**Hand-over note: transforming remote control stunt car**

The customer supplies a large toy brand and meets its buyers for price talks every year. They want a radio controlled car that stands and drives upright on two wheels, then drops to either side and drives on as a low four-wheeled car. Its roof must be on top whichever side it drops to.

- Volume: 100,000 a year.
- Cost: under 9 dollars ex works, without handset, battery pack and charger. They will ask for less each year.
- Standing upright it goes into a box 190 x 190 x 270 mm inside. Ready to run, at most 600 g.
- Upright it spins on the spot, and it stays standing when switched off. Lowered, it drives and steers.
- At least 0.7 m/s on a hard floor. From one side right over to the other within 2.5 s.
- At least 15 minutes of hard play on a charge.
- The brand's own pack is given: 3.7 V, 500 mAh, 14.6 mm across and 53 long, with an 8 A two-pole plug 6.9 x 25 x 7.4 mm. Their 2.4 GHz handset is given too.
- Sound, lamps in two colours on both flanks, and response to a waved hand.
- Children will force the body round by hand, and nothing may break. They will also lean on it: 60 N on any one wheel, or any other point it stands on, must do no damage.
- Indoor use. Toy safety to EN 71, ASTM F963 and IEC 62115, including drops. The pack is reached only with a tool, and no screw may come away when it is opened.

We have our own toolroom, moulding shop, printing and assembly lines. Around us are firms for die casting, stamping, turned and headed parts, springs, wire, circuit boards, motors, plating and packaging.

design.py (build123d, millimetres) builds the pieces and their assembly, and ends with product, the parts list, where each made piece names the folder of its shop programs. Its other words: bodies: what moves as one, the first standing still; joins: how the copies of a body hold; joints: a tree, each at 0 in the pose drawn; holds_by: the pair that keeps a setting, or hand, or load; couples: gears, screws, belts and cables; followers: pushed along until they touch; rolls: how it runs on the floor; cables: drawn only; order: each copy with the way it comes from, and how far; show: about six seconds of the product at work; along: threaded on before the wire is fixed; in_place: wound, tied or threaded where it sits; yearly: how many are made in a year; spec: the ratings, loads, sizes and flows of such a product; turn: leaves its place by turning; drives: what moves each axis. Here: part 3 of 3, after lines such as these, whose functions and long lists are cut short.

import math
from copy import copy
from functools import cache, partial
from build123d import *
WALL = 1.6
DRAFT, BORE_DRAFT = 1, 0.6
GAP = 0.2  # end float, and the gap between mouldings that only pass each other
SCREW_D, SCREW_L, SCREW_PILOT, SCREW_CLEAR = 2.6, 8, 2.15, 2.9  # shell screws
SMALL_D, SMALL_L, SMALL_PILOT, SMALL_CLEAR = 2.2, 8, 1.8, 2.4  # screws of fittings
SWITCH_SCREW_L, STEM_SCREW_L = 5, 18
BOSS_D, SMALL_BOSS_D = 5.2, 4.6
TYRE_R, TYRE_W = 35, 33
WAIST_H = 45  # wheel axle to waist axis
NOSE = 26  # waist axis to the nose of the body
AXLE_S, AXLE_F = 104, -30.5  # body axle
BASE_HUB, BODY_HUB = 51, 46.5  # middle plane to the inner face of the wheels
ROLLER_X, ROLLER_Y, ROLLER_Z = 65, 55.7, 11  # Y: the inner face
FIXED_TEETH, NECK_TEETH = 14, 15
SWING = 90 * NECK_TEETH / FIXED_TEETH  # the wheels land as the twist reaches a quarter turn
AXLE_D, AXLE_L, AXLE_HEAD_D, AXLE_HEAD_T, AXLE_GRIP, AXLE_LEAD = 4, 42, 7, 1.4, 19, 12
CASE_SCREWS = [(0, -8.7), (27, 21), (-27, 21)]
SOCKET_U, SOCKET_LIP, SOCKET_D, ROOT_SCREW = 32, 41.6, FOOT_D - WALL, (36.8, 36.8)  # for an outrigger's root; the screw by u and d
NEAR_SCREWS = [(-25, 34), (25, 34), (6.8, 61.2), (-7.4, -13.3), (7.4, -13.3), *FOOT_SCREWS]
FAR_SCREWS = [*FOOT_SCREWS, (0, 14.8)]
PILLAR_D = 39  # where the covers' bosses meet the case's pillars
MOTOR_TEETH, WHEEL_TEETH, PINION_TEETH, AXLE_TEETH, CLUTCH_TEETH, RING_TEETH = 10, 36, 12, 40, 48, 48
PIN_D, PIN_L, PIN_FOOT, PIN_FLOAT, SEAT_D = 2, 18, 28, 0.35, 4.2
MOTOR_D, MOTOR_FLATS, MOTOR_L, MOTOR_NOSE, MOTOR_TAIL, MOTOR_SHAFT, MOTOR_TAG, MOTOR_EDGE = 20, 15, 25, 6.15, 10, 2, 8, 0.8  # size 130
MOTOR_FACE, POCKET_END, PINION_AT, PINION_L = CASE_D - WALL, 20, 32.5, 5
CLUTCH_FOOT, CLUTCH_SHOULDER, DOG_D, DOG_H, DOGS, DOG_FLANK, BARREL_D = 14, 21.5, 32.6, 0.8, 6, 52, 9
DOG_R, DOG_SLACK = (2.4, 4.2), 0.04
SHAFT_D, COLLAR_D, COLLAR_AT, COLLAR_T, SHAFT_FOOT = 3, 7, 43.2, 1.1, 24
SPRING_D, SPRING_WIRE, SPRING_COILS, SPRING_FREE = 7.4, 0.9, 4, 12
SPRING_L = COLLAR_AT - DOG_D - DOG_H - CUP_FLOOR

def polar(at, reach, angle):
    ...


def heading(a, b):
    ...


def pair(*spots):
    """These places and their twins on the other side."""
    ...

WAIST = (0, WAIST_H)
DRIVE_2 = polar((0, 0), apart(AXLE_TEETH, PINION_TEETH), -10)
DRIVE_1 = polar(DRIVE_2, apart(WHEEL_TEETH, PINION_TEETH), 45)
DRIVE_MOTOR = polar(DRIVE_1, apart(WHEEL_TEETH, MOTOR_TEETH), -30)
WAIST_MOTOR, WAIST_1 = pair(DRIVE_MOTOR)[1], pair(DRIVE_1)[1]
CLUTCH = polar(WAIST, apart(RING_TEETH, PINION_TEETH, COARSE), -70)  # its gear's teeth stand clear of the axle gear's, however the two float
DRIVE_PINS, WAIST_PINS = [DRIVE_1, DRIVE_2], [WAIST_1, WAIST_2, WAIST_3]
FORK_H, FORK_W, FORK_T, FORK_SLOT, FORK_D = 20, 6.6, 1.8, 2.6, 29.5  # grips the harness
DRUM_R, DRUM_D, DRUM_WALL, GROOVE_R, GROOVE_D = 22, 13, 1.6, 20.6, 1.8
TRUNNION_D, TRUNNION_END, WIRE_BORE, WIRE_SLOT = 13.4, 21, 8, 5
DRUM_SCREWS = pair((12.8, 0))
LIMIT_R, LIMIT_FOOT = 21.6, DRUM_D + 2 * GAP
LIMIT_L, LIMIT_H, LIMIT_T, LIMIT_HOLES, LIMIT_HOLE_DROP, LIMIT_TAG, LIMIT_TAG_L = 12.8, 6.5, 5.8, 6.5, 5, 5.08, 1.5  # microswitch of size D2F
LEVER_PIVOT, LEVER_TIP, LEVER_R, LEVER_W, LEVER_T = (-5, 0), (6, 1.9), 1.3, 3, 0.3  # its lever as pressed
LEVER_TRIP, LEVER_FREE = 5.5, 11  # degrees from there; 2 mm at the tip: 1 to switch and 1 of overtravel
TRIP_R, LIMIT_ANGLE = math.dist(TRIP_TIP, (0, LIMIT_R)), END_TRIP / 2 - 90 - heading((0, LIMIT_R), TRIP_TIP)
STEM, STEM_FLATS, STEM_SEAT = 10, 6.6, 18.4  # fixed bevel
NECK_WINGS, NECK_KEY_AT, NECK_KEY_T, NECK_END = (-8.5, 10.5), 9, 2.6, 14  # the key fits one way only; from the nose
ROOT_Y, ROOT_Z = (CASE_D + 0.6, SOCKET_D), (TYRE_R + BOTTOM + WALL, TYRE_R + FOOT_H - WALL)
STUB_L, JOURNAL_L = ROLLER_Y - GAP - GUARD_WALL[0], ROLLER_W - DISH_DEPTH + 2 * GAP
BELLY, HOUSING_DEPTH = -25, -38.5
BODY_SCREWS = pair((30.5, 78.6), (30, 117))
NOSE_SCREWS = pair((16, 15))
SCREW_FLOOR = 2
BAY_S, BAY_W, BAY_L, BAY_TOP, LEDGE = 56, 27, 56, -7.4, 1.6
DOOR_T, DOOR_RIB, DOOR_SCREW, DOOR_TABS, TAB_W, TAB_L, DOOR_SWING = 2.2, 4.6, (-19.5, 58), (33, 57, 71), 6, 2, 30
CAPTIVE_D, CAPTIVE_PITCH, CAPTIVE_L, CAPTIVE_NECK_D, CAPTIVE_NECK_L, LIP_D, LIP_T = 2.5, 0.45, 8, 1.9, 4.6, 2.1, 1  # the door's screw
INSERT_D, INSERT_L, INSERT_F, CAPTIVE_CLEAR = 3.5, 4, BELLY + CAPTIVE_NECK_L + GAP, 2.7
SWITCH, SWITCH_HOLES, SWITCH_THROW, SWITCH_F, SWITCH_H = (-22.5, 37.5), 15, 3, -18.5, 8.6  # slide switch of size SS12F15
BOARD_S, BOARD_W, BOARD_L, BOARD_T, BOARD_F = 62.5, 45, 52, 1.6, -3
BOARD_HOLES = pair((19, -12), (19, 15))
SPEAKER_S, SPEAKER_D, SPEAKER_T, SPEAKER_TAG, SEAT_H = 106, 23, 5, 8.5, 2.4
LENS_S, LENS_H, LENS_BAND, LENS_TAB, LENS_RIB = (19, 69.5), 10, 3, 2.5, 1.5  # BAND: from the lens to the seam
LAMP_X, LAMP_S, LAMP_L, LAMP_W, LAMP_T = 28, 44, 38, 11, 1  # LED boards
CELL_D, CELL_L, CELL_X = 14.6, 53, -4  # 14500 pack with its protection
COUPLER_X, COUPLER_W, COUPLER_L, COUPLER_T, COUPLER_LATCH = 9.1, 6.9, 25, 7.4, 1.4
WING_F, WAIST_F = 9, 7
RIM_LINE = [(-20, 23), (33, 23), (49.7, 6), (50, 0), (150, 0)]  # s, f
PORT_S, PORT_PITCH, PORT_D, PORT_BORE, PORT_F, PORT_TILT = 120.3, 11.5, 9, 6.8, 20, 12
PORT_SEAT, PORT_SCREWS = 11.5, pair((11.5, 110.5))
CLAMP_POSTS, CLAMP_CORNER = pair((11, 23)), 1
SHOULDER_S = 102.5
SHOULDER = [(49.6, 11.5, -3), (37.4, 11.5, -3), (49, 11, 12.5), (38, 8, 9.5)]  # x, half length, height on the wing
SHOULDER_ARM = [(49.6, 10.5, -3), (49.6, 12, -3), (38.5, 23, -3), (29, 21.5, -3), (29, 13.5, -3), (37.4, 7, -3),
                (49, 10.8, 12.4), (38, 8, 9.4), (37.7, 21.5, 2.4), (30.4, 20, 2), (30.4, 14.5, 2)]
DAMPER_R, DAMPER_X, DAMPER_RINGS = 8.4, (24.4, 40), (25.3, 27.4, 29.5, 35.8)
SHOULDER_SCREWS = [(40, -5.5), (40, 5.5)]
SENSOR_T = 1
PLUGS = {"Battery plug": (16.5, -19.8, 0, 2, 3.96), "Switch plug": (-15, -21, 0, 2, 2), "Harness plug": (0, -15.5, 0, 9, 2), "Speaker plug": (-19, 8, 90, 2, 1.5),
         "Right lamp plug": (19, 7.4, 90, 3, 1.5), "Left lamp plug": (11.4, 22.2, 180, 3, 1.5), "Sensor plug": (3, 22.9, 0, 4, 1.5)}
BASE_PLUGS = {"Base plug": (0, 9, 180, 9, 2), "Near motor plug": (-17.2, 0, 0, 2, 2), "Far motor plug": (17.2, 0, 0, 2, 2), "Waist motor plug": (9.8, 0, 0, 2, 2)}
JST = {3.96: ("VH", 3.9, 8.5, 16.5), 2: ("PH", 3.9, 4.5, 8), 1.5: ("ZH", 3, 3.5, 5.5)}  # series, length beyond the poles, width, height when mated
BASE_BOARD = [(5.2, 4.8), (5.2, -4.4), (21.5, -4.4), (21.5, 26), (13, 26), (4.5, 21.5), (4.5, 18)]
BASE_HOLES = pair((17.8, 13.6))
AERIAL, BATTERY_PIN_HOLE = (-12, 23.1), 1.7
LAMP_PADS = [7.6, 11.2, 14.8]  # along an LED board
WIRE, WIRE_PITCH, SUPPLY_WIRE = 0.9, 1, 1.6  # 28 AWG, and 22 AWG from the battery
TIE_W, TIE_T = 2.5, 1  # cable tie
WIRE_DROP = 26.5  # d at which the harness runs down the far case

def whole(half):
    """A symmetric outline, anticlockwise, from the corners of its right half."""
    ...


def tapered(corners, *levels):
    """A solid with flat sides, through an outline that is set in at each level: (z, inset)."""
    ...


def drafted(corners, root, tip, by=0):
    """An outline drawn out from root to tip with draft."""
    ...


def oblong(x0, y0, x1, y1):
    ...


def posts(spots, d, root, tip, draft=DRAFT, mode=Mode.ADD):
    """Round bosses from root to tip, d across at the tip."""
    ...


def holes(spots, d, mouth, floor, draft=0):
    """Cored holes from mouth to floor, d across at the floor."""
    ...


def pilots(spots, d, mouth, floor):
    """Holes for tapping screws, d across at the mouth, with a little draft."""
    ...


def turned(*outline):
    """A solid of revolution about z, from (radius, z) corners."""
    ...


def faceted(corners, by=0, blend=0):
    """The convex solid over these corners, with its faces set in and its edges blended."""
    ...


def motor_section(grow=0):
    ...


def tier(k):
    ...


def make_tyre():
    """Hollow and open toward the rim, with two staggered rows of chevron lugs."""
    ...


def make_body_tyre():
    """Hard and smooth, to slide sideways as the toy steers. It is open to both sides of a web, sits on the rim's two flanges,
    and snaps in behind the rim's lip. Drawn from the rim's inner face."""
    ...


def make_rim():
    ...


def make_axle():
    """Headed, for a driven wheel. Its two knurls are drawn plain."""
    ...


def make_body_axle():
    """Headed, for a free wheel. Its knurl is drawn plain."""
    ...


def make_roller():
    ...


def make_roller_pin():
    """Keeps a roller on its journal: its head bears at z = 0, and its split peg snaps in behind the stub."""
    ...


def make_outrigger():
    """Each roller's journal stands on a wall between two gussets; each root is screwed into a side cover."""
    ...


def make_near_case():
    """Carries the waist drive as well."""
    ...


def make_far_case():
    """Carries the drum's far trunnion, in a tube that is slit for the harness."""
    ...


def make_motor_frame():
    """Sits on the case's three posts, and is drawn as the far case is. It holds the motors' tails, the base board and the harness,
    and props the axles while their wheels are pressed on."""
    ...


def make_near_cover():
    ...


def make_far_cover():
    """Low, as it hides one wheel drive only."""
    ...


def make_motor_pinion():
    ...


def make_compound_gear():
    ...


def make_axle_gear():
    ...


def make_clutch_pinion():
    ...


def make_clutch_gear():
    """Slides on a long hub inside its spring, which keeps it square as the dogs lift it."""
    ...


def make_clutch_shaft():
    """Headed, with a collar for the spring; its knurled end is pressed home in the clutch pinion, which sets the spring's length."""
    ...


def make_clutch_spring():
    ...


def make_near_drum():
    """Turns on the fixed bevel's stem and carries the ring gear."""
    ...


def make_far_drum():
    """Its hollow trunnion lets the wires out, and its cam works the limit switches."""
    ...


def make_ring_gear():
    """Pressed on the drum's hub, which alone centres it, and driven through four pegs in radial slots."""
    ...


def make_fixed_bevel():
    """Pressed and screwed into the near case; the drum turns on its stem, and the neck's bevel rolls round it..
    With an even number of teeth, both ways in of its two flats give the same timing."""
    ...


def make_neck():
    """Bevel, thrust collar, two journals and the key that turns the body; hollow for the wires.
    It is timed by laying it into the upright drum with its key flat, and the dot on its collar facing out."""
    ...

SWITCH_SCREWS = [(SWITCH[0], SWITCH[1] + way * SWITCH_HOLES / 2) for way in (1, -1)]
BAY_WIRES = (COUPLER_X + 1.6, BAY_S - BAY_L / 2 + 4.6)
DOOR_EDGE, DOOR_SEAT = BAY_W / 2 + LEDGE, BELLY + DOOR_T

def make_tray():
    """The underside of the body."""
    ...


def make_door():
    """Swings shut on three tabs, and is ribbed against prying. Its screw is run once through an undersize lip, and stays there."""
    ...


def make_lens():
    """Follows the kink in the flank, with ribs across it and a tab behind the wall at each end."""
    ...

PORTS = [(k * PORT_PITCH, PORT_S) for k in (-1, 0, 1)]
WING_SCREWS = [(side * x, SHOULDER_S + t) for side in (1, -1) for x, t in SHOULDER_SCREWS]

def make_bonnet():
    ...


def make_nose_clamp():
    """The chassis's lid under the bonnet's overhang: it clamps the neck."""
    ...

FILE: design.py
@cache
def make_shoulder():
    """A faceted bracket round a dummy damper; the same piece serves both sides."""
    block = [(x, side * t, f) for x, t, f in SHOULDER for side in (1, -1)]
    bridge = [(x, side * t, f) for x, t, f in SHOULDER_ARM for side in (1, -1) if x >= SHOULDER[1][0]]
    axis = Plane((0, 0, -0.5), z_dir=(1, 0, 0))
    damper = lambda by: Solid.make_cylinder(DAMPER_R - by, DAMPER_X[1] - DAMPER_X[0] - by, axis.offset(DAMPER_X[0] + by))
    arm = faceted(SHOULDER_ARM, blend=0.8)
    hollow = faceted(SHOULDER_ARM, WALL)
    with BuildPart() as shoulder:
        add([faceted(block, blend=0.8), arm, arm.mirror(Plane.XZ), damper(0)])
        add([Solid.make_torus(DAMPER_R - 0.1, 0.95, axis.offset(x + 0.2)) for x in DAMPER_RINGS])
        add([faceted(bridge, WALL), hollow, hollow.mirror(Plane.XZ), damper(WALL) & drafted(oblong(DAMPER_X[0] + WALL, -9, DAMPER_X[1] - 3, 9), -1, 10)], mode=Mode.SUBTRACT)
        add([post & faceted(block, WALL / 2) for post in posts(SHOULDER_SCREWS, SMALL_BOSS_D - 0.2, 11, 0, mode=Mode.PRIVATE)])
        pilots(SHOULDER_SCREWS, SMALL_PILOT, 0, 7.6)
        split(bisect_by=Plane.XY)
        add(drafted(oblong(DAMPER_X[0] + 0.1, -40, 60, 40), 0, 20), mode=Mode.INTERSECT)
    return shoulder.part


@cache
def make_ports():
    """Three exhaust stubs on one plate; the outer two are the gesture sensor's windows."""
    spots = [(x, 0) for x, _ in PORTS]
    screws = [(x, s - PORT_S) for x, s in PORT_SCREWS]
    height = PORT_F - PORT_SEAT
    with BuildPart() as ports:
        add(drafted(oblong(-PORT_PITCH - 3.4, screws[0][1] - 3, PORT_PITCH + 3.4, 3.6), -WALL, 0))
        posts(spots, PORT_D - 0.3, -WALL, height + 2)
        split(bisect_by=Plane((0, 0, height), z_dir=(0, math.tan(math.radians(PORT_TILT)), 1)), keep=Keep.BOTTOM)
        holes(spots, PORT_BORE - 0.3, height + 2, 0, DRAFT)
        holes(spots[::2], 3.4, 0, -WALL)
        holes(screws, SMALL_CLEAR, 0, -WALL)
    return ports.part


# ---------------------------------------------------------------- Boards and bought parts, all
BELOW, ABOVE = (Align.CENTER, Align.CENTER, Align.MAX), (Align.CENTER, Align.CENTER, Align.MIN)


@cache
def make_main_board():
    with BuildPart() as board:
        with BuildSketch():
            RectangleRounded(BOARD_W, BOARD_L, 2)
            with Locations(BOARD_HOLES):
                Circle(SMALL_CLEAR / 2, mode=Mode.SUBTRACT)
            x, y, _, poles, pitch = PLUGS["Battery plug"]
            with Locations((x, y)), GridLocations(pitch, 0, poles, 1):
                Circle(BATTERY_PIN_HOLE / 2, mode=Mode.SUBTRACT)
        extrude(amount=BOARD_T)
    return board.part


@cache
def make_base_board():
    """Stands astride the axle's prop, under the drum."""
    with BuildPart() as board:
        with BuildSketch() as outline:
            Polygon(*whole(BASE_BOARD), align=None)
            fillet(outline.vertices(), 1)
            with Locations(BASE_HOLES):
                Circle(SMALL_CLEAR / 2, mode=Mode.SUBTRACT)
        extrude(amount=BOARD_T)
    return board.part


@cache
def make_lamp_board():
    with BuildPart() as board:
        Box(LAMP_L, LAMP_W, LAMP_T, align=ABOVE)
    return board.part


@cache
def make_plug(poles, pitch):
    """A JST header with its keyed plug in it; the two are one piece here."""
    _, ends, width, height = JST[pitch]
    with BuildPart() as plug:
        Box((poles - 1) * pitch + ends, width, height - 1.6, align=ABOVE)
        Box((poles - 1) * pitch + ends - 0.4, 0.7 * width, height, align=ABOVE)
    return plug.part


@cache
def make_motor():
    """Size 130 can motor: front face at z = 0, with its two solder tags."""
    with BuildPart() as motor:
        extrude(motor_section(), amount=-MOTOR_L)
        fillet(motor.edges().group_by(Axis.Z)[-1], MOTOR_EDGE)
        posts([(0, 0)], MOTOR_NOSE, 0, 1.6, 0)
        posts([(0, 0)], MOTOR_TAIL, -MOTOR_L, -MOTOR_L - 2, 0)
        with Locations((0, MOTOR_TAG, -MOTOR_L), (0, -MOTOR_TAG, -MOTOR_L)):
            Box(1.6, 0.5, 2.4, align=BELOW)
        holes([(0, 0)], MOTOR_SHAFT + 0.06, 2, -MOTOR_L)
    return motor.part


@cache
def make_motor_shaft():
    """Its knurl is drawn plain."""
    with BuildPart() as shaft:
        posts([(0, 0)], MOTOR_SHAFT, 0.1 - MOTOR_L, 9.5, 0)
    return shaft.part


@cache
def make_limit_switch(hand):
    """With its terminals bent to the left (1) or right (-1); their ends in the board are left off."""
    with BuildPart() as switch:
        Box(LIMIT_L, LIMIT_H, LIMIT_T, align=(Align.CENTER, Align.MAX, Align.MIN))
        with Locations([(k * LIMIT_TAG, -LIMIT_H, LIMIT_T / 2) for k in (-1, 0, 1)]):
            Box(0.9, LIMIT_TAG_L, 0.4, align=(Align.CENTER, Align.MAX, Align.CENTER))
            with Locations((0, -LIMIT_TAG_L, hand * (LIMIT_T / 4 - 0.1))):
                Box(0.9, 0.4, LIMIT_T / 2 + 0.2)
        holes(pair((LIMIT_HOLES / 2, -LIMIT_HOLE_DROP)), 2, 0, LIMIT_T)
        holes([LEVER_PIVOT], 4 * LEVER_T + 0.06, (LIMIT_T - LEVER_W) / 2 - 0.03, (LIMIT_T + LEVER_W) / 2 + 0.03)
    return switch.part


@cache
def make_limit_lever():
    """The switch's steel lever with its rounded tip, as pressed by the cam."""
    (x0, y0), (x1, y1) = LEVER_PIVOT, LEVER_TIP
    with BuildPart() as lever:
        with BuildSketch(Plane.XY.offset(LIMIT_T / 2)):
            with Locations(LEVER_TIP):
                Circle(LEVER_R)
                Circle(LEVER_R - LEVER_T, mode=Mode.SUBTRACT)
                Rectangle(3 * LEVER_R, 2 * LEVER_R, align=(Align.CENTER, Align.MAX), mode=Mode.SUBTRACT)
            leg, root, knee = x1 - LEVER_R, y0 + 0.2, y0 + 0.45
            Polygon((x0, root), (leg + LEVER_T, knee), (leg + LEVER_T, y1), (leg, y1), (leg, knee + LEVER_T), (x0, root + LEVER_T), align=None)
            with Locations(LEVER_PIVOT):
                Circle(2 * LEVER_T)
        extrude(amount=LEVER_W / 2, both=True)
    return lever.part


@cache
def make_power_switch():
    """Slide switch: its plate's face at z = 0, its body above, its knob below."""
    with BuildPart() as switch:
        Box(5.6, SWITCH_HOLES + 4.6, 0.5, align=ABOVE)
        Box(5.6, 10.4, 5.6, align=ABOVE)
        with Locations((0, 0, SWITCH_H), (0, SWITCH_THROW, SWITCH_H)):
            Box(0.9, 0.5, 3, align=BELOW)
        holes([(0, way * SWITCH_HOLES / 2) for way in (1, -1)], SMALL_CLEAR, 0, 0.5)
        Box(3.1, 3 + SWITCH_THROW + 0.04, 2, align=ABOVE, mode=Mode.SUBTRACT)
    return switch.part


@cache
def make_switch_knob():
    with BuildPart() as knob:
        with Locations((0, SWITCH_THROW / 2, 1.95)):
            Box(3, 3, 1.95 + SWITCH_F - BELLY + 1.5, align=BELOW)
    return knob.part


@cache
def make_battery():
    with BuildPart() as pack:
        Cylinder(CELL_D / 2, CELL_L)
        chamfer(pack.edges().filter_by(GeomType.CIRCLE), 0.6)
    return pack.part


@cache
def make_battery_coupler():
    """The pack's two-pole plug in the socket of the car's lead; the two are one piece here."""
    with BuildPart() as coupler:
        Box(COUPLER_W, COUPLER_L, COUPLER_T)
        with Locations((0, 3, -COUPLER_T / 2)):
            Box(3, 8, COUPLER_LATCH, align=BELOW)
    return coupler.part


@cache
def make_cable_tie():
    """Drawn tight round the two battery leads, it takes a pull on the coupler."""
    with BuildPart() as tie:
        Cylinder(SUPPLY_WIRE + TIE_T, TIE_W, align=ABOVE)
        with Locations((0, -SUPPLY_WIRE - 0.2)):
            Box(4.4, 3.6, TIE_W + 1, align=(Align.CENTER, Align.MAX, Align.MIN))
        holes([(0, 0)], 2 * SUPPLY_WIRE + 0.1, 0, TIE_W)
    return tie.part


@cache
def make_speaker():
    with BuildPart() as speaker:
        add(turned((0, 1.2), (SPEAKER_D / 2 - 1.5, 0.6), (SPEAKER_D / 2 - 1.5, 0), (SPEAKER_D / 2, 0), (SPEAKER_D / 2, 2.6), (6, 3.2), (6, SPEAKER_T), (0, SPEAKER_T)))
        with Locations(pair((3, -SPEAKER_TAG, SPEAKER_T - 1))):  # solder pads
            Box(2.4, 2, 1.6, align=BELOW)
    return speaker.part


@cache
def make_gesture_sensor():
    """An infrared emitter and its receiver on a small board, the board's face at z = 0."""
    screws = [(x, s - PORT_S) for x, s in PORT_SCREWS]
    with BuildPart() as sensor:
        add(tapered(oblong(-PORT_PITCH - 3, screws[0][1] - 3, PORT_PITCH + 3, 2.8), (0, 0), (-SENSOR_T, 0)))
        posts(pair((PORT_PITCH, 0)), 3, 0, 4, 0)
        fillet(sensor.edges().group_by(Axis.Z)[-1], 1.2)
        holes(screws, SMALL_CLEAR, 0, -SENSOR_T)
    return sensor.part


@cache
def make_screw(d, length):
    """Pan-head tapping screw with a cross recess."""
    head, height = round(1.9 * d, 1), 0.83 * d
    with BuildPart() as screw:
        add(turned((0, -length), (0.1 * d, -length), (d / 2, 0.8 * d - length), (d / 2, 0), (head / 2, 0), (head / 2, 0.58 * height), (head / 3, height), (0, height)))
        with Locations((0, 0, height)):
            for turn in (0, 90):
                Box(d, 0.22 * d, 0.45 * d, rotation=(0, 0, turn), align=BELOW, mode=Mode.SUBTRACT)
    return screw.part


@cache
def make_door_screw():
    """Pan-head machine screw, necked between its head and its thread."""
    r, neck = CAPTIVE_D / 2, CAPTIVE_NECK_D / 2
    with BuildPart() as screw:
        add(make_screw(CAPTIVE_D, CAPTIVE_L))
        split(bisect_by=Plane.XY)
        add(turned((0, -CAPTIVE_L), (neck, -CAPTIVE_L), (r, 0.3 - CAPTIVE_L), (r, -CAPTIVE_NECK_L), (neck, 0.2 - CAPTIVE_NECK_L), (neck, 0), (0, 0)))
    return screw.part


@cache
def make_door_insert():
    """Its knurl is drawn plain."""
    with BuildPart() as insert:
        Cylinder(INSERT_D / 2, INSERT_L, align=BELOW)
        holes([(0, 0)], CAPTIVE_D, 0, -INSERT_L)
    return insert.part


@cache
def make_gear_pin():
    with BuildPart() as pin:
        Cylinder(PIN_D / 2, PIN_L, align=ABOVE)
        chamfer(pin.edges().filter_by(GeomType.CIRCLE), 0.2)
    return pin.part


# ---------------------------------------------------------------- Places
UPRIGHT, HALF_TURN, OVER = Rot(90, 0, 0), Rot(0, 0, 180), Rot(180, 0, 0)
NEAR, FAR = Pos(0, 0, TYRE_R) * UPRIGHT, Pos(0, 0, TYRE_R) * HALF_TURN * UPRIGHT
SIDES = (NEAR, FAR)
WAIST_Z = TYRE_R + WAIST_H
BODY = Pos(0, 0, WAIST_Z + NOSE) * UPRIGHT
BODY_AXLES = [BODY * Pos(0, AXLE_S, AXLE_F) * Rot(0, side * 90, 0) for side in (-1, 1)]
WHEELS = [side * Pos(0, 0, BASE_HUB) * Rot(0, 0, -15) for side in SIDES] + [axle * Pos(0, 0, BODY_HUB) * Rot(0, 0, -6) for axle in BODY_AXLES]
ROLLERS = [Pos(end * ROLLER_X, side * ROLLER_Y, ROLLER_Z) * Rot(-side * 90, 0, 0) for end in (1, -1) for side in (-1, 1)]
BOARD = BODY * Pos(0, BOARD_S, BOARD_F)
LAMPS = [BODY * Pos(side * LAMP_X, LAMP_S, -LAMP_W / 2 - 1) * Rot(0, side * 90, 0) * Rot(0, 0, 90) for side in (1, -1)]
BASE = FAR * Pos(0, 0, LIMIT_FOOT - BOARD_T)
LIMITS = [Pos(*WAIST, LIMIT_FOOT) * Rot(0, 0, side * LIMIT_ANGLE) * Pos(0, -LIMIT_R) for side in (1, -1)]  # the middle of a switch's top, +y toward the drum's axis
LIMIT_UNITS = [FAR * LIMITS[0], FAR * LIMITS[1] * Pos(0, 0, LIMIT_T) * Rot(0, 180, 0)]  # both levers point outward
LEVER_POSES = (LEVER_TRIP, LEVER_FREE)
LEVERS = [unit * Pos(*LEVER_PIVOT) * Rot(0, 0, pose) * Pos(*LEVER_PIVOT).inverse() for unit, pose in zip(LIMIT_UNITS, LEVER_POSES)]
OUTRIGGERS = [Rot(0, 0, turn) for turn in (0, 180)]
ROOT_SCREWS = [end * Pos(ROOT_SCREW[0], side * ROOT_SCREW[1], ROOT_Z[0] - WALL - 0.02) * OVER for end in OUTRIGGERS for side in (-1, 1)]
MOTORS = [side * Pos(*at, MOTOR_FACE) for side, at in ((NEAR, DRIVE_MOTOR), (FAR, DRIVE_MOTOR), (NEAR, WAIST_MOTOR))]
POWER_SWITCH = BODY * Pos(*SWITCH, SWITCH_F)
SENSOR = BODY * Pos(0, PORT_S, PORT_SEAT - WALL)
CELL_F, COUPLER_F = BAY_TOP - CELL_D / 2, BAY_TOP - COUPLER_T / 2


def plug_place(name):
    x, y, turn, _, _ = (PLUGS | BASE_PLUGS)[name]
    return (BOARD if name in PLUGS else BASE) * Pos(x, y, BOARD_T) * Rot(0, 0, turn)


def plug(name):
    return plug_place(name) * make_plug(*(PLUGS | BASE_PLUGS)[name][3:])


def timed(*train):
    """Turns each gear of a train so that it meshes with the one before: (place, teeth toward the output, teeth toward the motor)."""
    turns = [0]
    for (a, _, wheel), (b, pinion, _) in zip(train, train[1:]):
        way = heading(a, b)
        turns.append(way + 180 + 180 / pinion - (turns[-1] - way) * wheel / pinion)
    return [Pos(*at) * Rot(0, 0, turn) for (at, _, _), turn in zip(train, turns)]


COMPOUND = (PINION_TEETH, WHEEL_TEETH)
DRIVE_TRAIN = timed(((0, 0), 0, AXLE_TEETH), (DRIVE_2, *COMPOUND), (DRIVE_1, *COMPOUND), (DRIVE_MOTOR, MOTOR_TEETH, 0))
WAIST_TRAIN = timed((WAIST, 0, RING_TEETH), (CLUTCH, PINION_TEETH, CLUTCH_TEETH), *((at, *COMPOUND) for at in WAIST_PINS[::-1]), (WAIST_MOTOR, MOTOR_TEETH, 0))
COMPOUNDS = [side * DRIVE_TRAIN[2 - k] * Pos(0, 0, tier(k)) for side in SIDES for k in range(2)] + [NEAR * WAIST_TRAIN[4 - k] * Pos(0, 0, tier(k)) for k in range(3)]
PINIONS = [place * Pos(0, 0, PINION_AT) for place in (NEAR * DRIVE_TRAIN[-1], FAR * DRIVE_TRAIN[-1], NEAR * WAIST_TRAIN[-1])]
CLUTCH_AXIS = NEAR * WAIST_TRAIN[1]
PINS = [side * Pos(*at, PIN_FOOT) for side, spots in ((NEAR, DRIVE_PINS), (FAR, DRIVE_PINS), (NEAR, WAIST_PINS)) for at in spots]

if __name__ == "__main__":
    screw, small = make_screw(SCREW_D, SCREW_L), make_screw(SMALL_D, SMALL_L)
    assembly = Compound(children=[
        NEAR * make_near_case(),  # Near case-1

        FAR * make_far_case(),  # Far case-1
        NEAR * make_near_cover(),  # Near cover-1
        FAR * make_far_cover(),  # Far cover-1
        FAR * make_motor_frame(),  # Motor frame-1
        *[FAR * Pos(*at, WALL * 1.5 + 1) * screw for at in CASE_SCREWS],  # Case screw
        *[side * Pos(*at, PILLAR_D + WALL) * screw for side, spots in ((NEAR, NEAR_SCREWS), (FAR, FAR_SCREWS)) for at in spots],  # Cover screw
        *[place * make_outrigger() for place in OUTRIGGERS],  # Outrigger
        *[place * screw for place in ROOT_SCREWS],  # Outrigger screw
        *[place * make_roller() for place in ROLLERS],  # Roller
        *[place * Pos(0, 0, JOURNAL_L - GAP) * make_roller_pin() for place in ROLLERS],  # Roller pin
        *[place * make_rim() for place in WHEELS],  # Rim
        *[place * Pos(0, 0, TYRE_W / 2) * make_tyre() for place in WHEELS[:2]],  # Tyre
        *[place * make_body_tyre() for place in WHEELS[2:]],  # Body tyre
        *[place * Pos(0, 0, AXLE_GRIP - AXLE_L) * make_axle() for place in WHEELS[:2]],  # Axle
        *[place * Pos(0, 0, AXLE_GRIP - AXLE_L) * make_body_axle() for place in WHEELS[2:]],  # Body axle
        *[place * make_motor() for place in MOTORS],  # Motor
        *[place * make_motor_shaft() for place in MOTORS],  # Motor shaft
        *[place * make_motor_pinion() for place in PINIONS],  # Motor pinion
        *[place * make_gear_pin() for place in PINS],  # Gear pin
        *[place * make_compound_gear() for place in COMPOUNDS],  # Compound gear
        *[side * Pos(0, 0, tier(2)) * make_axle_gear() for side in SIDES],  # Axle gear
        CLUTCH_AXIS * Pos(0, 0, CLUTCH_FOOT) * make_clutch_pinion(),  # Clutch pinion-1
        CLUTCH_AXIS * Pos(0, 0, tier(3)) * make_clutch_gear(),  # Clutch gear-1
        CLUTCH_AXIS * Pos(0, 0, COLLAR_AT - SPRING_L) * make_clutch_spring(),  # Clutch spring-1
        CLUTCH_AXIS * Pos(0, 0, SHAFT_FOOT) * make_clutch_shaft(),  # Clutch shaft-1
        NEAR * Pos(*WAIST, DRUM_D) * make_ring_gear(),  # Ring gear-1
        NEAR * Pos(*WAIST) * make_near_drum(),  # Near drum-1
        FAR * Pos(*WAIST) * make_far_drum(),  # Far drum-1
        *[FAR * Pos(*WAIST) * Pos(*at, WALL) * screw for at in DRUM_SCREWS],  # Drum screw
        NEAR * Pos(*WAIST) * make_fixed_bevel(),  # Fixed bevel-1
        NEAR * Pos(*WAIST, STEM_SEAT) * OVER * make_screw(SCREW_D, STEM_SCREW_L),  # Stem screw-1
        Pos(0, 0, WAIST_Z) * make_neck(),  # Neck-1
        BASE * make_base_board(),  # Base board-1
        LIMIT_UNITS[0] * make_limit_switch(-1),  # Upright switch-1
        LEVERS[0] * make_limit_lever(),  # Upright lever-1
        LIMIT_UNITS[1] * make_limit_switch(1),  # Limit switch-1
        LEVERS[1] * make_limit_lever(),  # Limit lever-1
        *[plug(f"{name} motor plug") for name in ("Near", "Far", "Waist")],  # Motor plug
        BODY * make_tray(),  # Tray-1
        BODY * make_bonnet(),  # Bonnet-1
        BODY * make_nose_clamp(),  # Nose clamp-1
        *[BODY * Pos(0, SHOULDER_S, WING_F) * Rot(0, 0, turn) * make_shoulder() for turn in (0, 180)],  # Shoulder
        BODY * Pos(0, PORT_S, PORT_SEAT) * make_ports(),  # Ports-1
        SENSOR * make_gesture_sensor(),  # Gesture sensor-1
        *[BODY * Pos(0, 0, -LENS_BAND - LENS_H / 2) * Rot(0, turn, 0) * make_lens() for turn in (0, 180)],  # Lens
        *[place * make_lamp_board() for place in LAMPS],  # Lamp board
        BOARD * make_main_board(),  # Main board-1
        plug("Battery plug"),  # Battery plug-1
        plug("Switch plug"),  # Switch plug-1
        *[plug(name) for name in ("Harness plug", "Base plug")],  # Harness plug
        plug("Speaker plug"),  # Speaker plug-1
        plug("Sensor plug"),  # Sensor plug-1
        *[plug(name) for name in ("Right lamp plug", "Left lamp plug")],  # Lamp plug
        BODY * Pos(0, SPEAKER_S, HOUSING_DEPTH + WALL) * make_speaker(),  # Speaker-1
        POWER_SWITCH * make_power_switch(),  # Power switch-1
        POWER_SWITCH * make_switch_knob(),  # Switch knob-1
        BODY * Pos(CELL_X, BAY_S, CELL_F) * UPRIGHT * make_battery(),  # Battery-1
        BODY * Pos(COUPLER_X, BAY_S, COUPLER_F) * make_battery_coupler(),  # Battery coupler-1
        BODY * Pos(*BAY_WIRES, BAY_TOP + WALL) * make_cable_tie(),  # Cable tie-1
        BODY * Pos(0, 0, BELLY) * make_door(),  # Door-1
        BODY * Pos(*DOOR_SCREW, BELLY) * OVER * make_door_screw(),  # Door screw-1
        BODY * Pos(*DOOR_SCREW, INSERT_F) * OVER * make_door_insert(),  # Door insert-1
        *[BODY * Pos(*at, -SCREW_FLOOR) * OVER * screw for at in BODY_SCREWS + NOSE_SCREWS],  # Body screw
        *[BODY * Pos(*at, WING_F - WALL) * OVER * small for at in WING_SCREWS],  # Shoulder screw
        *[BODY * Pos(*at, RIM_LINE[0][1] - WALL) * OVER * small for at in CLAMP_POSTS],  # Clamp screw
        *[BODY * Pos(*at, PORT_SEAT - WALL - SENSOR_T) * OVER * small for at in PORT_SCREWS],  # Sensor screw
        *[board * Pos(*at, BOARD_T) * small for board, spots in ((BOARD, BOARD_HOLES), (BASE, BASE_HOLES)) for at in spots],  # Board screw
        *[BODY * Pos(*at, SWITCH_F + 0.5) * make_screw(SMALL_D, SWITCH_SCREW_L) for at in SWITCH_SCREWS],  # Switch screw
    ])


# ---------------------------------------------------------------- Product
def copies(name, *numbers):
    return [f"{name}-{n}" for n in numbers or (1,)]


def upto(name, count):
    return copies(name, *range(1, count + 1))


def spot(place, *local):
    """A point of a placed piece, in the product's frame."""
    return [round(v, 3) for v in (place * Pos(*local)).position]


def way(place, *local):
    return [round(b - a, 3) for a, b in zip(spot(place, 0, 0, 0), spot(place, *local))]


def hinge(name, on, place, axis=(0, 1, 0), **more):
    return {"name": name, "type": "hinge", "on": on, "moves": name, "at": spot(place, 0, 0, 0), "axis": list(axis), **more}


def mesh(follows, drive, wheel, pinion, *between):
    return {"follows": follows, "drive": drive, "ratio": -wheel / pinion, "between": list(between)}


def put(names, come_from=None, travel=40):
    """One step for each of these copies."""
    return [{"put": [name], **({"from": list(come_from), "travel": travel} if come_from else {})} for name in names]


def wheel(n):
    """A tyre is stretched or snapped on its rim, and the wheel is pressed on its axle."""
    tyre = f"Tyre-{n}" if n < 3 else f"Body tyre-{n - 2}"
    return [{"group": f"wheel {n}", "steps": [*put([f"Rim-{n}"]), *put([tyre], way(WHEELS[n - 1], 0, 0, -1))]}, *put([f"@wheel {n}"], way(WHEELS[n - 1], 0, 0, 1))]


def outrigger(n, end):
    """The rollers are pinned on, and the roots are pushed into the covers and screwed from below."""
    rollers = [step for k, side in ((2 * n - 1, TO_NEAR), (2 * n, TO_FAR)) for step in put([f"Roller-{k}", f"Roller pin-{k}"], side, 25)]
    return [{"group": f"outrigger {n}", "steps": [*put([f"Outrigger-{n}"]), *rollers]},
            *put([f"@outrigger {n}"], end), *put(copies("Outrigger screw", 2 * n - 1, 2 * n), DOWN, 15)]


def made(folder, material, finish):
    return {"folder": folder, "material": material, "finish": finish}


RED, GREY, WHITE = "#ee1c2a plastic", "#b4b6b8 plastic", "#ececea plastic"
POM, STEEL = "acetal (POM)", "cold-heading steel C10C"
MOTOR_NAME = "brushed DC motor size 130, 3.7 V 2 W, 11000 rpm, with knurled shaft and suppression capacitor"
UPRIGHT_NAME, LIMIT_NAME = (f"lever microswitch 12.8 x 5.8, 30 V 0.1 A, with {hand}-angled terminals" for hand in ("right", "left"))
SWITCH_NAME = "panel slide switch, single pole, 30 V 0.5 A"
TO_NEAR, TO_FAR, UP = (0, -1, 0), (0, 1, 0), (0, 0, 1)  # the bonnet faces the near side
DRIVE_RATIO = AXLE_TEETH / PINION_TEETH * WHEEL_TEETH / PINION_TEETH * WHEEL_TEETH / MOTOR_TEETH
WAIST_RATIO = RING_TEETH / PINION_TEETH * CLUTCH_TEETH / PINION_TEETH * (WHEEL_TEETH / PINION_TEETH) ** 2 * WHEEL_TEETH / MOTOR_TEETH
MOTOR_RPM, MOTOR_RATED, MOTOR_STALL, MESH_YIELD = 11000, 0.0011, 0.0045, 0.9  # speed without load; torques in N m
# The clutch lets go when its dogs, which bear at their outer ends, reach their crests: at 0.57 N m on the waist, where lifting the body takes 0.24.
SHEAR_MODULUS, GREASED = 69000, 0.15
CREST_FORCE = SHEAR_MODULUS * SPRING_WIRE**4 / (8 * (SPRING_D - SPRING_WIRE) ** 3 * SPRING_COILS) * (SPRING_FREE - SPRING_L + DOG_H - DOG_SLACK)
CLUTCH_SLIP = CREST_FORCE * math.tan(math.radians(DOG_FLANK) + math.atan(GREASED)) * DOG_R[1] / 1000 * RING_TEETH / PINION_TEETH * MESH_YIELD
BOARD_PLUGS = ["Battery plug-1", "Switch plug-1", "Harness plug-1", "Speaker plug-1", "Sensor plug-1", *upto("Lamp plug", 2)]
BASE_SOCKETS = ["Harness plug-2", *upto("Motor plug", 3)]
PLUG_PIECES = {name: "Lamp plug" if "lamp" in name else "Motor plug" if "motor" in name else name.replace("Base", "Harness") for name in PLUGS | BASE_PLUGS}
SWITCHES = [("Upright switch-1", "Upright lever-1"), ("Limit switch-1", "Limit lever-1")]
RUN_UP, RUN_BACK = 120, 180
WORLD, DOWN = Location(), (0, 0, -1)


def lead(colour, *stations, d=WIRE):
    """A wire through its stations: body, place, point and direction."""
    return {"d": d, "finish": f"{colour} rubber", "through": [[body, spot(place, *point), way(place, *along)] for body, place, point, along in stations]}


def pole(name, k, along=UP):
    """Where a wire leaves, or enters, a plug."""
    *_, poles, pitch = (PLUGS | BASE_PLUGS)[name]
    return ("twist" if name in PLUGS else "base", plug_place(name), ((k - (poles - 1) / 2) * pitch, 0, JST[pitch][3]), along)


def in_body(point, along):
    return ("twist", BODY, point, along)


def in_base(point, along):
    return ("base", FAR, point, along)


def harness(k):
    """From the main board down the neck, round into the far trunnion, and down through the frame's fork to the base board."""
    a, b = (k // 3 - 1) * WIRE_PITCH, (k % 3 - 1) * WIRE_PITCH
    return [pole("Harness plug", k), in_body((1.6 * (k - 4), 40, 13 + b), (0, -1, 0)), in_body((a, NECK_END + 4, b), (0, -1, 0)),
            ("twist", WORLD, (a, -b, WAIST_Z + 6), DOWN), ("swing", WORLD, (a, 6, WAIST_Z - b), TO_FAR), in_base((-a, WAIST_H - b, TRUNNION_END), UP),
            *(in_base((-a, h, WIRE_DROP - b), (0, -1, 0)) for h in (WAIST_H - 5.5, FORK_H - FORK_T / 2)), pole("Base plug", k, DOWN)]


def to_motor(name, motor, k):
    """Round the base board's lower edge, under the frame for the near motors, and to the lower or upper tag."""
    x, y, z = spot(MOTORS[motor], 0, (2 * k - 1) * MOTOR_TAG, -MOTOR_L - 1.6)
    side, u, top = math.copysign(1, -x), BASE_PLUGS[name][0] + 2 * k - 1, LIMIT_FOOT + JST[2][3]
    down = in_base((u, -7.2, 11), DOWN) if y > 0 else in_base((side * (16 - 1.2 * k), -12.4, 0), DOWN)
    return [pole(name, k), in_base((u, -3.6, top + 3.6), (0, -1, 0)), in_base((u, -7.2, top), DOWN), down,
            *[in_base((side * 19.5, 1, y), (0, 1, 0))] * k, in_base((-x - side * 0.8, z - TYRE_R, y), (side, 0, 0))]


def to_sensor(k):
    """A loop of 110 in the tray's housing, so that the sensor is plugged in before the bonnet is put on."""
    x = 2 * k - 3
    return [pole("Sensor plug", k), in_body((x + 4, 89.5, 8.2), (0, 1, 0)), in_body((x + 6, 93.6, 4), DOWN), in_body((x + 14, 96, -21), DOWN),
            in_body((x + 14, 106, -30), (0, 1, 0)), in_body((x + 12, 116, -21), UP), ("twist", SENSOR, (x, -11, -SENSOR_T), UP)]


def to_lamp(k, side, name):
    s = LAMP_S + LAMP_PADS[k]
    over = in_body((22, (s + 68) / 2, 12), (0.4, -1, 0)) if side > 0 else in_body((-4, s + 18, 14), (-0.7, -0.7, 0))
    return [pole(name, k), over, in_body((side * (LAMP_X - 3.4), s, 4), DOWN), in_body((side * (LAMP_X - 3.4), s, 2.4 - LAMP_W / 2), DOWN),
            ("twist", LAMPS[side < 0], (LAMP_PADS[k], 0, 0), UP)]


def from_bay(k):
    """From the coupler, in a loop of 70 that lets it be drawn out of the bay, and up through the roof and the cable tie to the main board."""
    x, s, low, r = BAY_WIRES[0] + (k - 0.5) * SUPPLY_WIRE, BAY_WIRES[1], COUPLER_F - 9.8, 4.9
    end, (plug_x, plug_s, *_), top = BAY_S + COUPLER_L / 2, PLUGS["Battery plug"], BOARD_F + BOARD_T + JST[3.96][3]
    return [in_body((COUPLER_X + 3 * (k - 0.5), end, COUPLER_F), (0, 1, 0)), in_body((COUPLER_X + 3 * (k - 0.5), end + 2, COUPLER_F), (0, 1, 0)),
            in_body((x - 0.6, end + 2 + r, COUPLER_F - r), DOWN), in_body((x, end + 2, low), (0, -1, 0)),
            in_body((x, s + r, low), (0, -1, 0)), in_body((x, s, low + r), UP), in_body((x, s, BAY_TOP + WALL + TIE_W), UP),
            in_body((plug_x + 3.96 * (k - 0.5) - 1, s, top - 0.2), UP), in_body((plug_x + 3.96 * (k - 0.5) - 0.5, (s + BOARD_S + plug_s) / 2, top + r), (0, 1, 0)), pole("Battery plug", k, DOWN)]


# Rails. VBAT: the 14500 cell, 3.7 V, 1.8 A with all running and 5 A while all three motors start, through its coupler (8 A), the battery plug (10 A),
#        a resettable fuse that holds 2.6 A, and two 4 A MOSFETs side by side. The slide switch only works their gates, by two wires.
#        +3V3: a regulator on the main board, 60 mA, for the controller, the radio and the gesture sensor.
# Motors 1 and 2 (wheels) and 3 (waist): 0.5 A at their rating and 1.5 A stalled, each on a bridge of four 4 A MOSFETs from VBAT, by two wires
# of the harness and a plug on the base board. There each has a resettable fuse of its own, which holds 0.6 A and cuts off a stalled motor in seconds.
# Upright switch and limit switch, on the base board: two inputs of the controller with pull-ups, by two wires of the harness and a common return.
# The first tells the side, and upright is where it closes; the second closes at both ends.
# Lamp boards: VBAT, and a transistor each for red and blue, by three wires. Speaker: VBAT and a transistor, by two wires.
# Gesture sensor: +3V3, ground, the emitter's drive and the receiver's output, by four wires. Radio: a quarter-wave wire.
CABLES = [
    *(lead(colour, *harness(k)) for k, colour in enumerate(("red", "black", "yellow", "green", "grey", "blue", "white", "red", "black"))),
    *(lead(colour, *to_motor(f"{name} motor plug", motor, k)) for motor, name in enumerate(("Near", "Far", "Waist")) for k, colour in enumerate(("red", "black"))),
    *(lead(colour, in_body((CELL_X + CELL_D / 2, BAY_S - CELL_L / 2 + 3 - x, CELL_F), (1, 1, 0)),
           in_body((COUPLER_X + x, BAY_S - COUPLER_L / 2, COUPLER_F), (0, 1, 0)), d=SUPPLY_WIRE)
      for colour, x in (("red", -1.5), ("black", 1.5))),
    *(lead(colour, *from_bay(k), d=SUPPLY_WIRE) for k, colour in enumerate(("red", "black"))),
    *(lead("white", ("twist", POWER_SWITCH, (0, k * SWITCH_THROW, SWITCH_H), UP), in_body((SWITCH[0] - 1.6, SWITCH[1] + k * SWITCH_THROW, BOARD_F - 0.5), UP),
           in_body((SWITCH[0] - 1.6, SWITCH[1] + k * SWITCH_THROW, 6.6), UP), in_body((SWITCH[0] + 2.6 + k, SWITCH[1] + 2 + 1.5 * k, 11 + k), (1, 0.3, 0)), pole("Switch plug", k, DOWN)) for k in (0, 1)),
    *(lead(colour, *to_lamp(k, side, name)) for side, name in ((1, "Right lamp plug"), (-1, "Left lamp plug")) for k, colour in enumerate(("red", "yellow", "blue"))),
    *(lead(colour, pole("Speaker plug", k), in_body((-12, 76 + 2 * k, 11), (0.6, 0.8, 0)), in_body((3 * (1 - 2 * k), SPEAKER_S - SPEAKER_TAG, -8), DOWN),
           in_body((3 * (1 - 2 * k), SPEAKER_S - SPEAKER_TAG, HOUSING_DEPTH + WALL + SPEAKER_T - 1), DOWN)) for k, colour in enumerate(("red", "black"))),
    *(lead(colour, *to_sensor(k)) for k, colour in enumerate(("red", "black", "yellow", "white"))),
    lead("white", ("twist", BOARD, (*AERIAL, BOARD_T), UP), ("twist", BOARD, (AERIAL[0] - 2, AERIAL[1] + 6, 6), (0, 1, 0)), ("twist", BOARD, (AERIAL[0] - 2, AERIAL[1] + 28, 6), (0, 1, 0))),
]
product = {
    "name": "Transforming radio control stunt car",
    "yearly": 100000,
    "pieces": {
        **{name: made(name.lower().replace(" ", "_"), "ABS", RED) for name in (
            "Near case", "Far case", "Near cover", "Far cover", "Outrigger", "Rim", "Tray", "Bonnet", "Nose clamp", "Shoulder", "Door")},
        **{name: made(name.lower().replace(" ", "_"), POM, WHITE) for name in (
            "Roller", "Motor pinion", "Compound gear", "Axle gear", "Clutch pinion")},
        "Roller pin": made("roller_pin", "PA6", RED),
        "Clutch gear": made("clutch_gear", "PA6", WHITE),
        "Ring gear": made("ring_gear", "PA6", WHITE),
        # The bevels bear a hand that twists the body until the clutch slips.
        "Neck": made("neck", "PA6-GF30", GREY),
        "Fixed bevel": made("fixed_bevel", "PA6-GF30", GREY),
        "Near drum": made("near_drum", "ABS", GREY),
        "Far drum": made("far_drum", "ABS", GREY),
        "Motor frame": made("motor_frame", "ABS", "black plastic"),
        "Ports": made("ports", "ABS", "black plastic"),
        "Lens": made("lens", "PC", "clear"),
        "Tyre": made("tyre", "TPE", "black rubber"),
        "Body tyre": made("body_tyre", "PP", "black plastic"),
        "Axle": made("axle", STEEL, "zinc steel"),
        "Body axle": made("body_axle", STEEL, "zinc steel"),
        "Clutch shaft": made("clutch_shaft", STEEL, "zinc steel"),
        "Clutch spring": made("clutch_spring", "stainless steel 304", "stainless steel"),
        "Main board": made("main_board", "FR4", "green"),
        "Base board": made("base_board", "FR4", "green"),
        "Lamp board": made("lamp_board", "FR4", "green"),
        "Motor": {"bought": MOTOR_NAME, "material": "steel", "finish": "zinc steel", "grams": 16},
        "Motor shaft": {"bought": MOTOR_NAME, "material": "steel", "finish": "steel", "grams": 0.85},
        "Upright switch": {"bought": UPRIGHT_NAME, "material": "PBT", "finish": "black plastic", "grams": 0.5},
        "Upright lever": {"bought": UPRIGHT_NAME, "material": "stainless steel", "finish": "stainless steel", "grams": 0.1},
        "Limit switch": {"bought": LIMIT_NAME, "material": "PBT", "finish": "black plastic", "grams": 0.5},
        "Limit lever": {"bought": LIMIT_NAME, "material": "stainless steel", "finish": "stainless steel", "grams": 0.1},
        "Power switch": {"bought": SWITCH_NAME, "material": "steel", "finish": "zinc steel", "grams": 1},
        "Switch knob": {"bought": SWITCH_NAME, "material": "PA6", "finish": "black plastic", "grams": 0.1},
        "Battery": {"bought": "lithium-ion cell pack 14500, 3.7 V 500 mAh 15 C, with protection circuit and thermistor", "finish": "blue plastic", "grams": 18},
        "Battery coupler": {"bought": "two-pole wire-to-wire connector, 3 mm pitch, 8 A", "material": "PA6", "finish": "black plastic", "grams": 1},
        "Cable tie": {"bought": "cable tie 2.5 x 100, cut short", "material": "PA6", "finish": "black plastic", "grams": 0.1},
        "Speaker": {"bought": "speaker 23 mm, 8 ohm 0.5 W", "material": "steel", "finish": "black plastic", "grams": 4},
        "Gesture sensor": {"bought": "infrared proximity sensor module, 3.3 V 20 mA", "material": "FR4", "finish": "black plastic", "grams": 1.5},
        **{PLUG_PIECES[name]: {"bought": f"JST {JST[pitch][0]} connector, {poles} poles, header and plug", "material": "PA6",
                               "finish": WHITE, "grams": round(0.04 * poles * pitch**2, 1)} for name, (*_, poles, pitch) in (PLUGS | BASE_PLUGS).items()},
        "Gear pin": {"bought": f"ISO2338 {PIN_D}x{PIN_L}"},
        **{f"{name} screw": {"bought": f"TAPPING {SCREW_D}x{SCREW_L}", "finish": "blackened steel"} for name in ("Case", "Cover", "Drum", "Body", "Outrigger")},
        **{f"{name} screw": {"bought": f"TAPPING {SMALL_D}x{SMALL_L}"} for name in ("Shoulder", "Clamp", "Sensor", "Board")},
        "Stem screw": {"bought": f"TAPPING {SCREW_D}x{STEM_SCREW_L}"},
        "Door screw": {"bought": f"captive pan-head screw M{CAPTIVE_D} x {CAPTIVE_L}, with a necked shank", "material": "steel", "finish": "zinc steel", "grams": 0.45,
                       "threads": [{"male": True, "d": CAPTIVE_D, "pitch": CAPTIVE_PITCH, "from": [0, 0, -CAPTIVE_NECK_L], "to": [0, 0, -CAPTIVE_L]}]},
        "Door insert": {"bought": f"INSERT M{CAPTIVE_D}x{INSERT_L}"},
        "Switch screw": {"bought": f"TAPPING {SMALL_D}x{SWITCH_SCREW_L}"},
    },
    "bodies": {
        "base": ["Near case-1"],
        **{name: [f"Rim-{n}", f"Tyre-{n}", f"Axle-{n}", f"Axle gear-{n}"] for n, name in ((1, "near wheel"), (2, "far wheel"))},
        **{name: [f"Rim-{n + 2}", f"Body tyre-{n}", f"Body axle-{n}"] for n, name in ((1, "left body wheel"), (2, "right body wheel"))},
        **{f"{name} rotor": [f"Motor shaft-{n}", f"Motor pinion-{n}"] for n, name in enumerate(("near", "far", "waist"), 1)},
        **{f"gear {n}": [f"Compound gear-{n}"] for n in range(1, len(COMPOUNDS) + 1)},
        "clutch": ["Clutch pinion-1", "Clutch gear-1", "Clutch spring-1", "Clutch shaft-1"],
        "swing": ["Near drum-1", "Far drum-1", "Ring gear-1", *upto("Drum screw", 2)],
        "twist": ["Neck-1", "Tray-1", "Bonnet-1", "Nose clamp-1", "Ports-1", "Gesture sensor-1", "Main board-1", "Speaker-1", "Power switch-1",
                  "Battery-1", "Battery coupler-1", "Cable tie-1", "Door-1", "Door screw-1", "Door insert-1", *BOARD_PLUGS,
                  *(copy for name in ("Shoulder", "Lens", "Lamp board", "Clamp screw", "Sensor screw", "Switch screw") for copy in upto(name, 2)),
                  *upto("Shoulder screw", 4), *upto("Board screw", 4), *upto("Body screw", 6)],
        **{f"roller {n}": [f"Roller-{n}"] for n in range(1, 5)},
        **{f"limit {n}": [lever] for n, (_, lever) in enumerate(SWITCHES, 1)},
        "power": ["Switch knob-1"],
    },
    "joins": [
        *([axle, f"Rim-{n}", "press"] for n, axle in enumerate([*upto("Axle", 2), *upto("Body axle", 2)], 1)),
        *([f"Axle-{n}", f"Axle gear-{n}", "press"] for n in (1, 2)),
        *([f"Motor shaft-{n}", f"Motor pinion-{n}", "press"] for n in (1, 2, 3)),
        *([f"Roller pin-{n}", f"Outrigger-{(n + 1) // 2}", "snap"] for n in range(1, 5)),
        *([f"Tyre-{n}", f"Rim-{n}", "press"] for n in (1, 2)),  # stretched over the rim's lip
        *([f"Body tyre-{n}", f"Rim-{n + 2}", "snap"] for n in (1, 2)),  # in behind the rim's lip
        ["Clutch shaft-1", "Clutch pinion-1", "press"],
        ["Ring gear-1", "Near drum-1", "press"],
        ["Fixed bevel-1", "Near case-1", "press"],
        ["Door insert-1", "Tray-1", "press"],
        ["Speaker-1", "Tray-1", "glue"],
        *([socket, "Main board-1", "solder"] for socket in BOARD_PLUGS),  # the header is soldered, and its plug pulls out
        *([part, "Base board-1", "solder"] for part in [*BASE_SOCKETS, *(switch for switch, _ in SWITCHES)]),
    ],
    "joints": [
        hinge("near wheel", "base", WHEELS[0]),
        hinge("far wheel", "base", WHEELS[1]),
        hinge("swing", "base", Pos(0, 0, WAIST_Z), range=[-SWING, SWING]),
        hinge("twist", "swing", Pos(0, 0, WAIST_Z), UP, range=[-90, 90]),
        hinge("left body wheel", "twist", WHEELS[2], (1, 0, 0)),
        hinge("right body wheel", "twist", WHEELS[3], (1, 0, 0)),
        *(hinge(f"{name} rotor", "base", place) for name, place in zip(("near", "far", "waist"), PINIONS)),
        *(hinge(f"gear {n}", "base", place) for n, place in enumerate(COMPOUNDS, 1)),
        hinge("clutch", "base", CLUTCH_AXIS * Pos(0, 0, DOG_D)),
        *(hinge(f"roller {n}", "base", place) for n, place in enumerate(ROLLERS, 1)),
        *(hinge(f"limit {n}", "base", place * Pos(*LEVER_PIVOT, LIMIT_T / 2), way(place, 0, 0, 1), range=[-2 - pose, LEVER_FREE - pose])
          for n, (place, pose) in enumerate(zip(LIMIT_UNITS, LEVER_POSES), 1)),
        {"name": "power", "type": "slide", "on": "twist", "moves": "power", "at": spot(POWER_SWITCH, 0, 0, 0), "axis": list(UP), "range": [-SWITCH_THROW, 0],
         "holds_by": ["Switch knob-1", "Power switch-1"]},
    ],
    "couples": [
        *(couple for n, side in ((1, "near"), (2, "far")) for couple in (
            mesh(f"gear {2 * n}", f"{side} wheel", AXLE_TEETH, PINION_TEETH, f"Compound gear-{2 * n}", f"Axle gear-{n}"),
            mesh(f"gear {2 * n - 1}", f"gear {2 * n}", WHEEL_TEETH, PINION_TEETH, f"Compound gear-{2 * n - 1}", f"Compound gear-{2 * n}"),
            mesh(f"{side} rotor", f"gear {2 * n - 1}", WHEEL_TEETH, MOTOR_TEETH, f"Motor pinion-{n}", f"Compound gear-{2 * n - 1}"))),
        mesh("clutch", "swing", RING_TEETH, PINION_TEETH, "Clutch pinion-1", "Ring gear-1"),
        mesh("gear 7", "clutch", CLUTCH_TEETH, PINION_TEETH, "Compound gear-7", "Clutch gear-1"),
        *(mesh(f"gear {n}", f"gear {n + 1}", WHEEL_TEETH, PINION_TEETH, f"Compound gear-{n}", f"Compound gear-{n + 1}") for n in (6, 5)),
        mesh("waist rotor", "gear 5", WHEEL_TEETH, MOTOR_TEETH, "Motor pinion-3", "Compound gear-5"),
        mesh("twist", "swing", FIXED_TEETH, NECK_TEETH, "Neck-1", "Fixed bevel-1"),
    ],
    "followers": [{"joint": f"limit {n}", "between": [lever, "Far drum-1"], "toward": 1} for n, (_, lever) in enumerate(SWITCHES, 1)],
    "drives": [
        *({"joint": joint, "by": [f"Motor-{n}", f"Motor shaft-{n}"], "rated": round(MOTOR_RATED * DRIVE_RATIO * MESH_YIELD**3, 3),
           "peak": round(MOTOR_STALL * DRIVE_RATIO * MESH_YIELD**3, 3), "speed": round(6 * MOTOR_RPM / DRIVE_RATIO)} for n, joint in ((1, "near wheel"), (2, "far wheel"))),
        {"joint": "swing", "by": ["Motor-3", "Motor shaft-3"], "rated": round(MOTOR_RATED * WAIST_RATIO * MESH_YIELD**5, 2), "peak": round(CLUTCH_SLIP, 2),
         "speed": round(6 * MOTOR_RPM / WAIST_RATIO)},
    ],
    "rolls": {"along": [1, 0, 0], "wheels": [["near wheel", "Tyre-1"], ["far wheel", "Tyre-2"]]},
    "cables": CABLES,
    # The harness comes with the neck and the far drum threaded on it, and with a plug at each end; the motors come with their leads and plugs.
    # The plugs are pushed home while the case is open, and all teeth and journals are greased; neither has a step
    "order": [
        *({"group": f"motor {n}", "steps": [{"put": [f"Motor-{n}", f"Motor shaft-{n}"]}, *put([f"Motor pinion-{n}"], side, 15)]}
          for n, side in enumerate((TO_NEAR, TO_FAR, TO_NEAR), 1)),
        {"group": "near drum", "steps": [*put(["Near drum-1"]), *put(["Ring gear-1"], TO_NEAR)]},
        {"group": "base board", "steps": [
            *put(["Base board-1"]), *put(BASE_SOCKETS, TO_FAR, 15), *({"put": list(unit), "from": list(TO_FAR), "travel": 15} for unit in SWITCHES)]},
        {"group": "frame", "steps": [*put(["Motor frame-1"]), *put(["@base board", *copies("Board screw", 5, 6)], TO_FAR)]},
        {"group": "far half", "steps": [*put(["Far case-1"]), *put(["Axle-2"], TO_NEAR, 80)]},
        # The near case lies on its rim, with anvils under the axle and the clutch pinion, until its cover shuts its gears in
        *put(["Near case-1"]), *put(["Axle-1", "Clutch pinion-1"], TO_FAR, 80),
        *put([*copies("Gear pin", 1, 2, 5, 6, 7), *copies("Compound gear", 1, 2, 5, 6, 7), "Axle gear-1",
              "Clutch gear-1", "Clutch spring-1", "Clutch shaft-1", "Near cover-1", *upto("Cover screw", len(NEAR_SCREWS))], TO_NEAR, 60),
        # It is turned over once, and all the rest up to the far cover and its screws comes from above
        *put(["@near drum", "Fixed bevel-1", "Stem screw-1", "Neck-1", "Far drum-1", *upto("Drum screw", 2),
              "@motor 1", "@motor 3", "@frame", "@motor 2", "@far half", *upto("Case screw", 3)], TO_FAR, 80),
        *put([*copies("Gear pin", 3, 4), *copies("Compound gear", 3, 4), "Axle gear-2", "Far cover-1",
              *upto("Cover screw", len(NEAR_SCREWS + FAR_SCREWS))[len(NEAR_SCREWS):]], TO_FAR, 60),
        *outrigger(1, (1, 0, 0)), *outrigger(2, (-1, 0, 0)),
        *wheel(1), *wheel(2),
        {"group": "board", "steps": [*put(["Main board-1"]), *put(BOARD_PLUGS, TO_NEAR, 15)]},
        {"group": "chassis", "steps": [
            *put(["Tray-1"]), *put(["Door insert-1"], TO_NEAR, 25),
            *({"put": [f"Body axle-{n}"], "path": [[side * (AXLE_L + 1), 0, 0], [0, -50, 0]]} for n, side in ((1, 1), (2, -1))),
            *wheel(3), *wheel(4),  # while the tray is open, so that the axles' heads can be backed
            {"put": ["Power switch-1", "Switch knob-1"], "from": list(TO_NEAR), "travel": 40},
            *put([*upto("Switch screw", 2), "Speaker-1", *upto("Lens", 2), *upto("Lamp board", 2), "@board", *upto("Board screw", 4)], TO_NEAR, 50),
            {"put": ["Cable tie-1"], "in_place": "tied"}]},
        {"group": "top", "steps": [
            *put(["Bonnet-1"]), *put(upto("Shoulder", 2), TO_NEAR),
            *put([*upto("Shoulder screw", 4), "Ports-1", "Gesture sensor-1", *upto("Sensor screw", 2), "Nose clamp-1", *upto("Clamp screw", 2)], TO_FAR, 50)]},
        *put(["@chassis"], TO_FAR, 50), *put(["@top"], TO_NEAR, 50),
        *put([*upto("Body screw", 6), "Battery-1", "Battery coupler-1"], TO_FAR, 50),
        {"put": ["Door-1"], "turn": {"at": spot(BODY, DOOR_EDGE, BAY_S, BELLY), "axis": list(UP), "angle": -DOOR_SWING},
         "path": [[round(v, 2) for v in (*polar((0, 0), 2 * TAB_L, 180 - DOOR_SWING), 0)], [0, 20, 0]]},
        *put(["Door screw-1"], TO_FAR),
    ],
    "show": [
        {"move": {"roll": RUN_UP}, "seconds": 0.8},
        {"move": {"swing": -SWING}, "seconds": 1.1},
        {"move": {"roll": RUN_UP - RUN_BACK, **{f"{side} body wheel": -math.degrees(RUN_BACK / TYRE_R) for side in ("left", "right")}}, "seconds": 0.8},
        {"move": {"swing": SWING}, "seconds": 1.8},
        {"light": True, "seconds": 0.3},
        {"move": {"swing": 0}, "seconds": 1.1},
        {"move": {"roll": 0}, "seconds": 0.6},
    ],
    "spec": {"grams": 480, "volts": 3.7, "size": [159, 168, 245]},
}
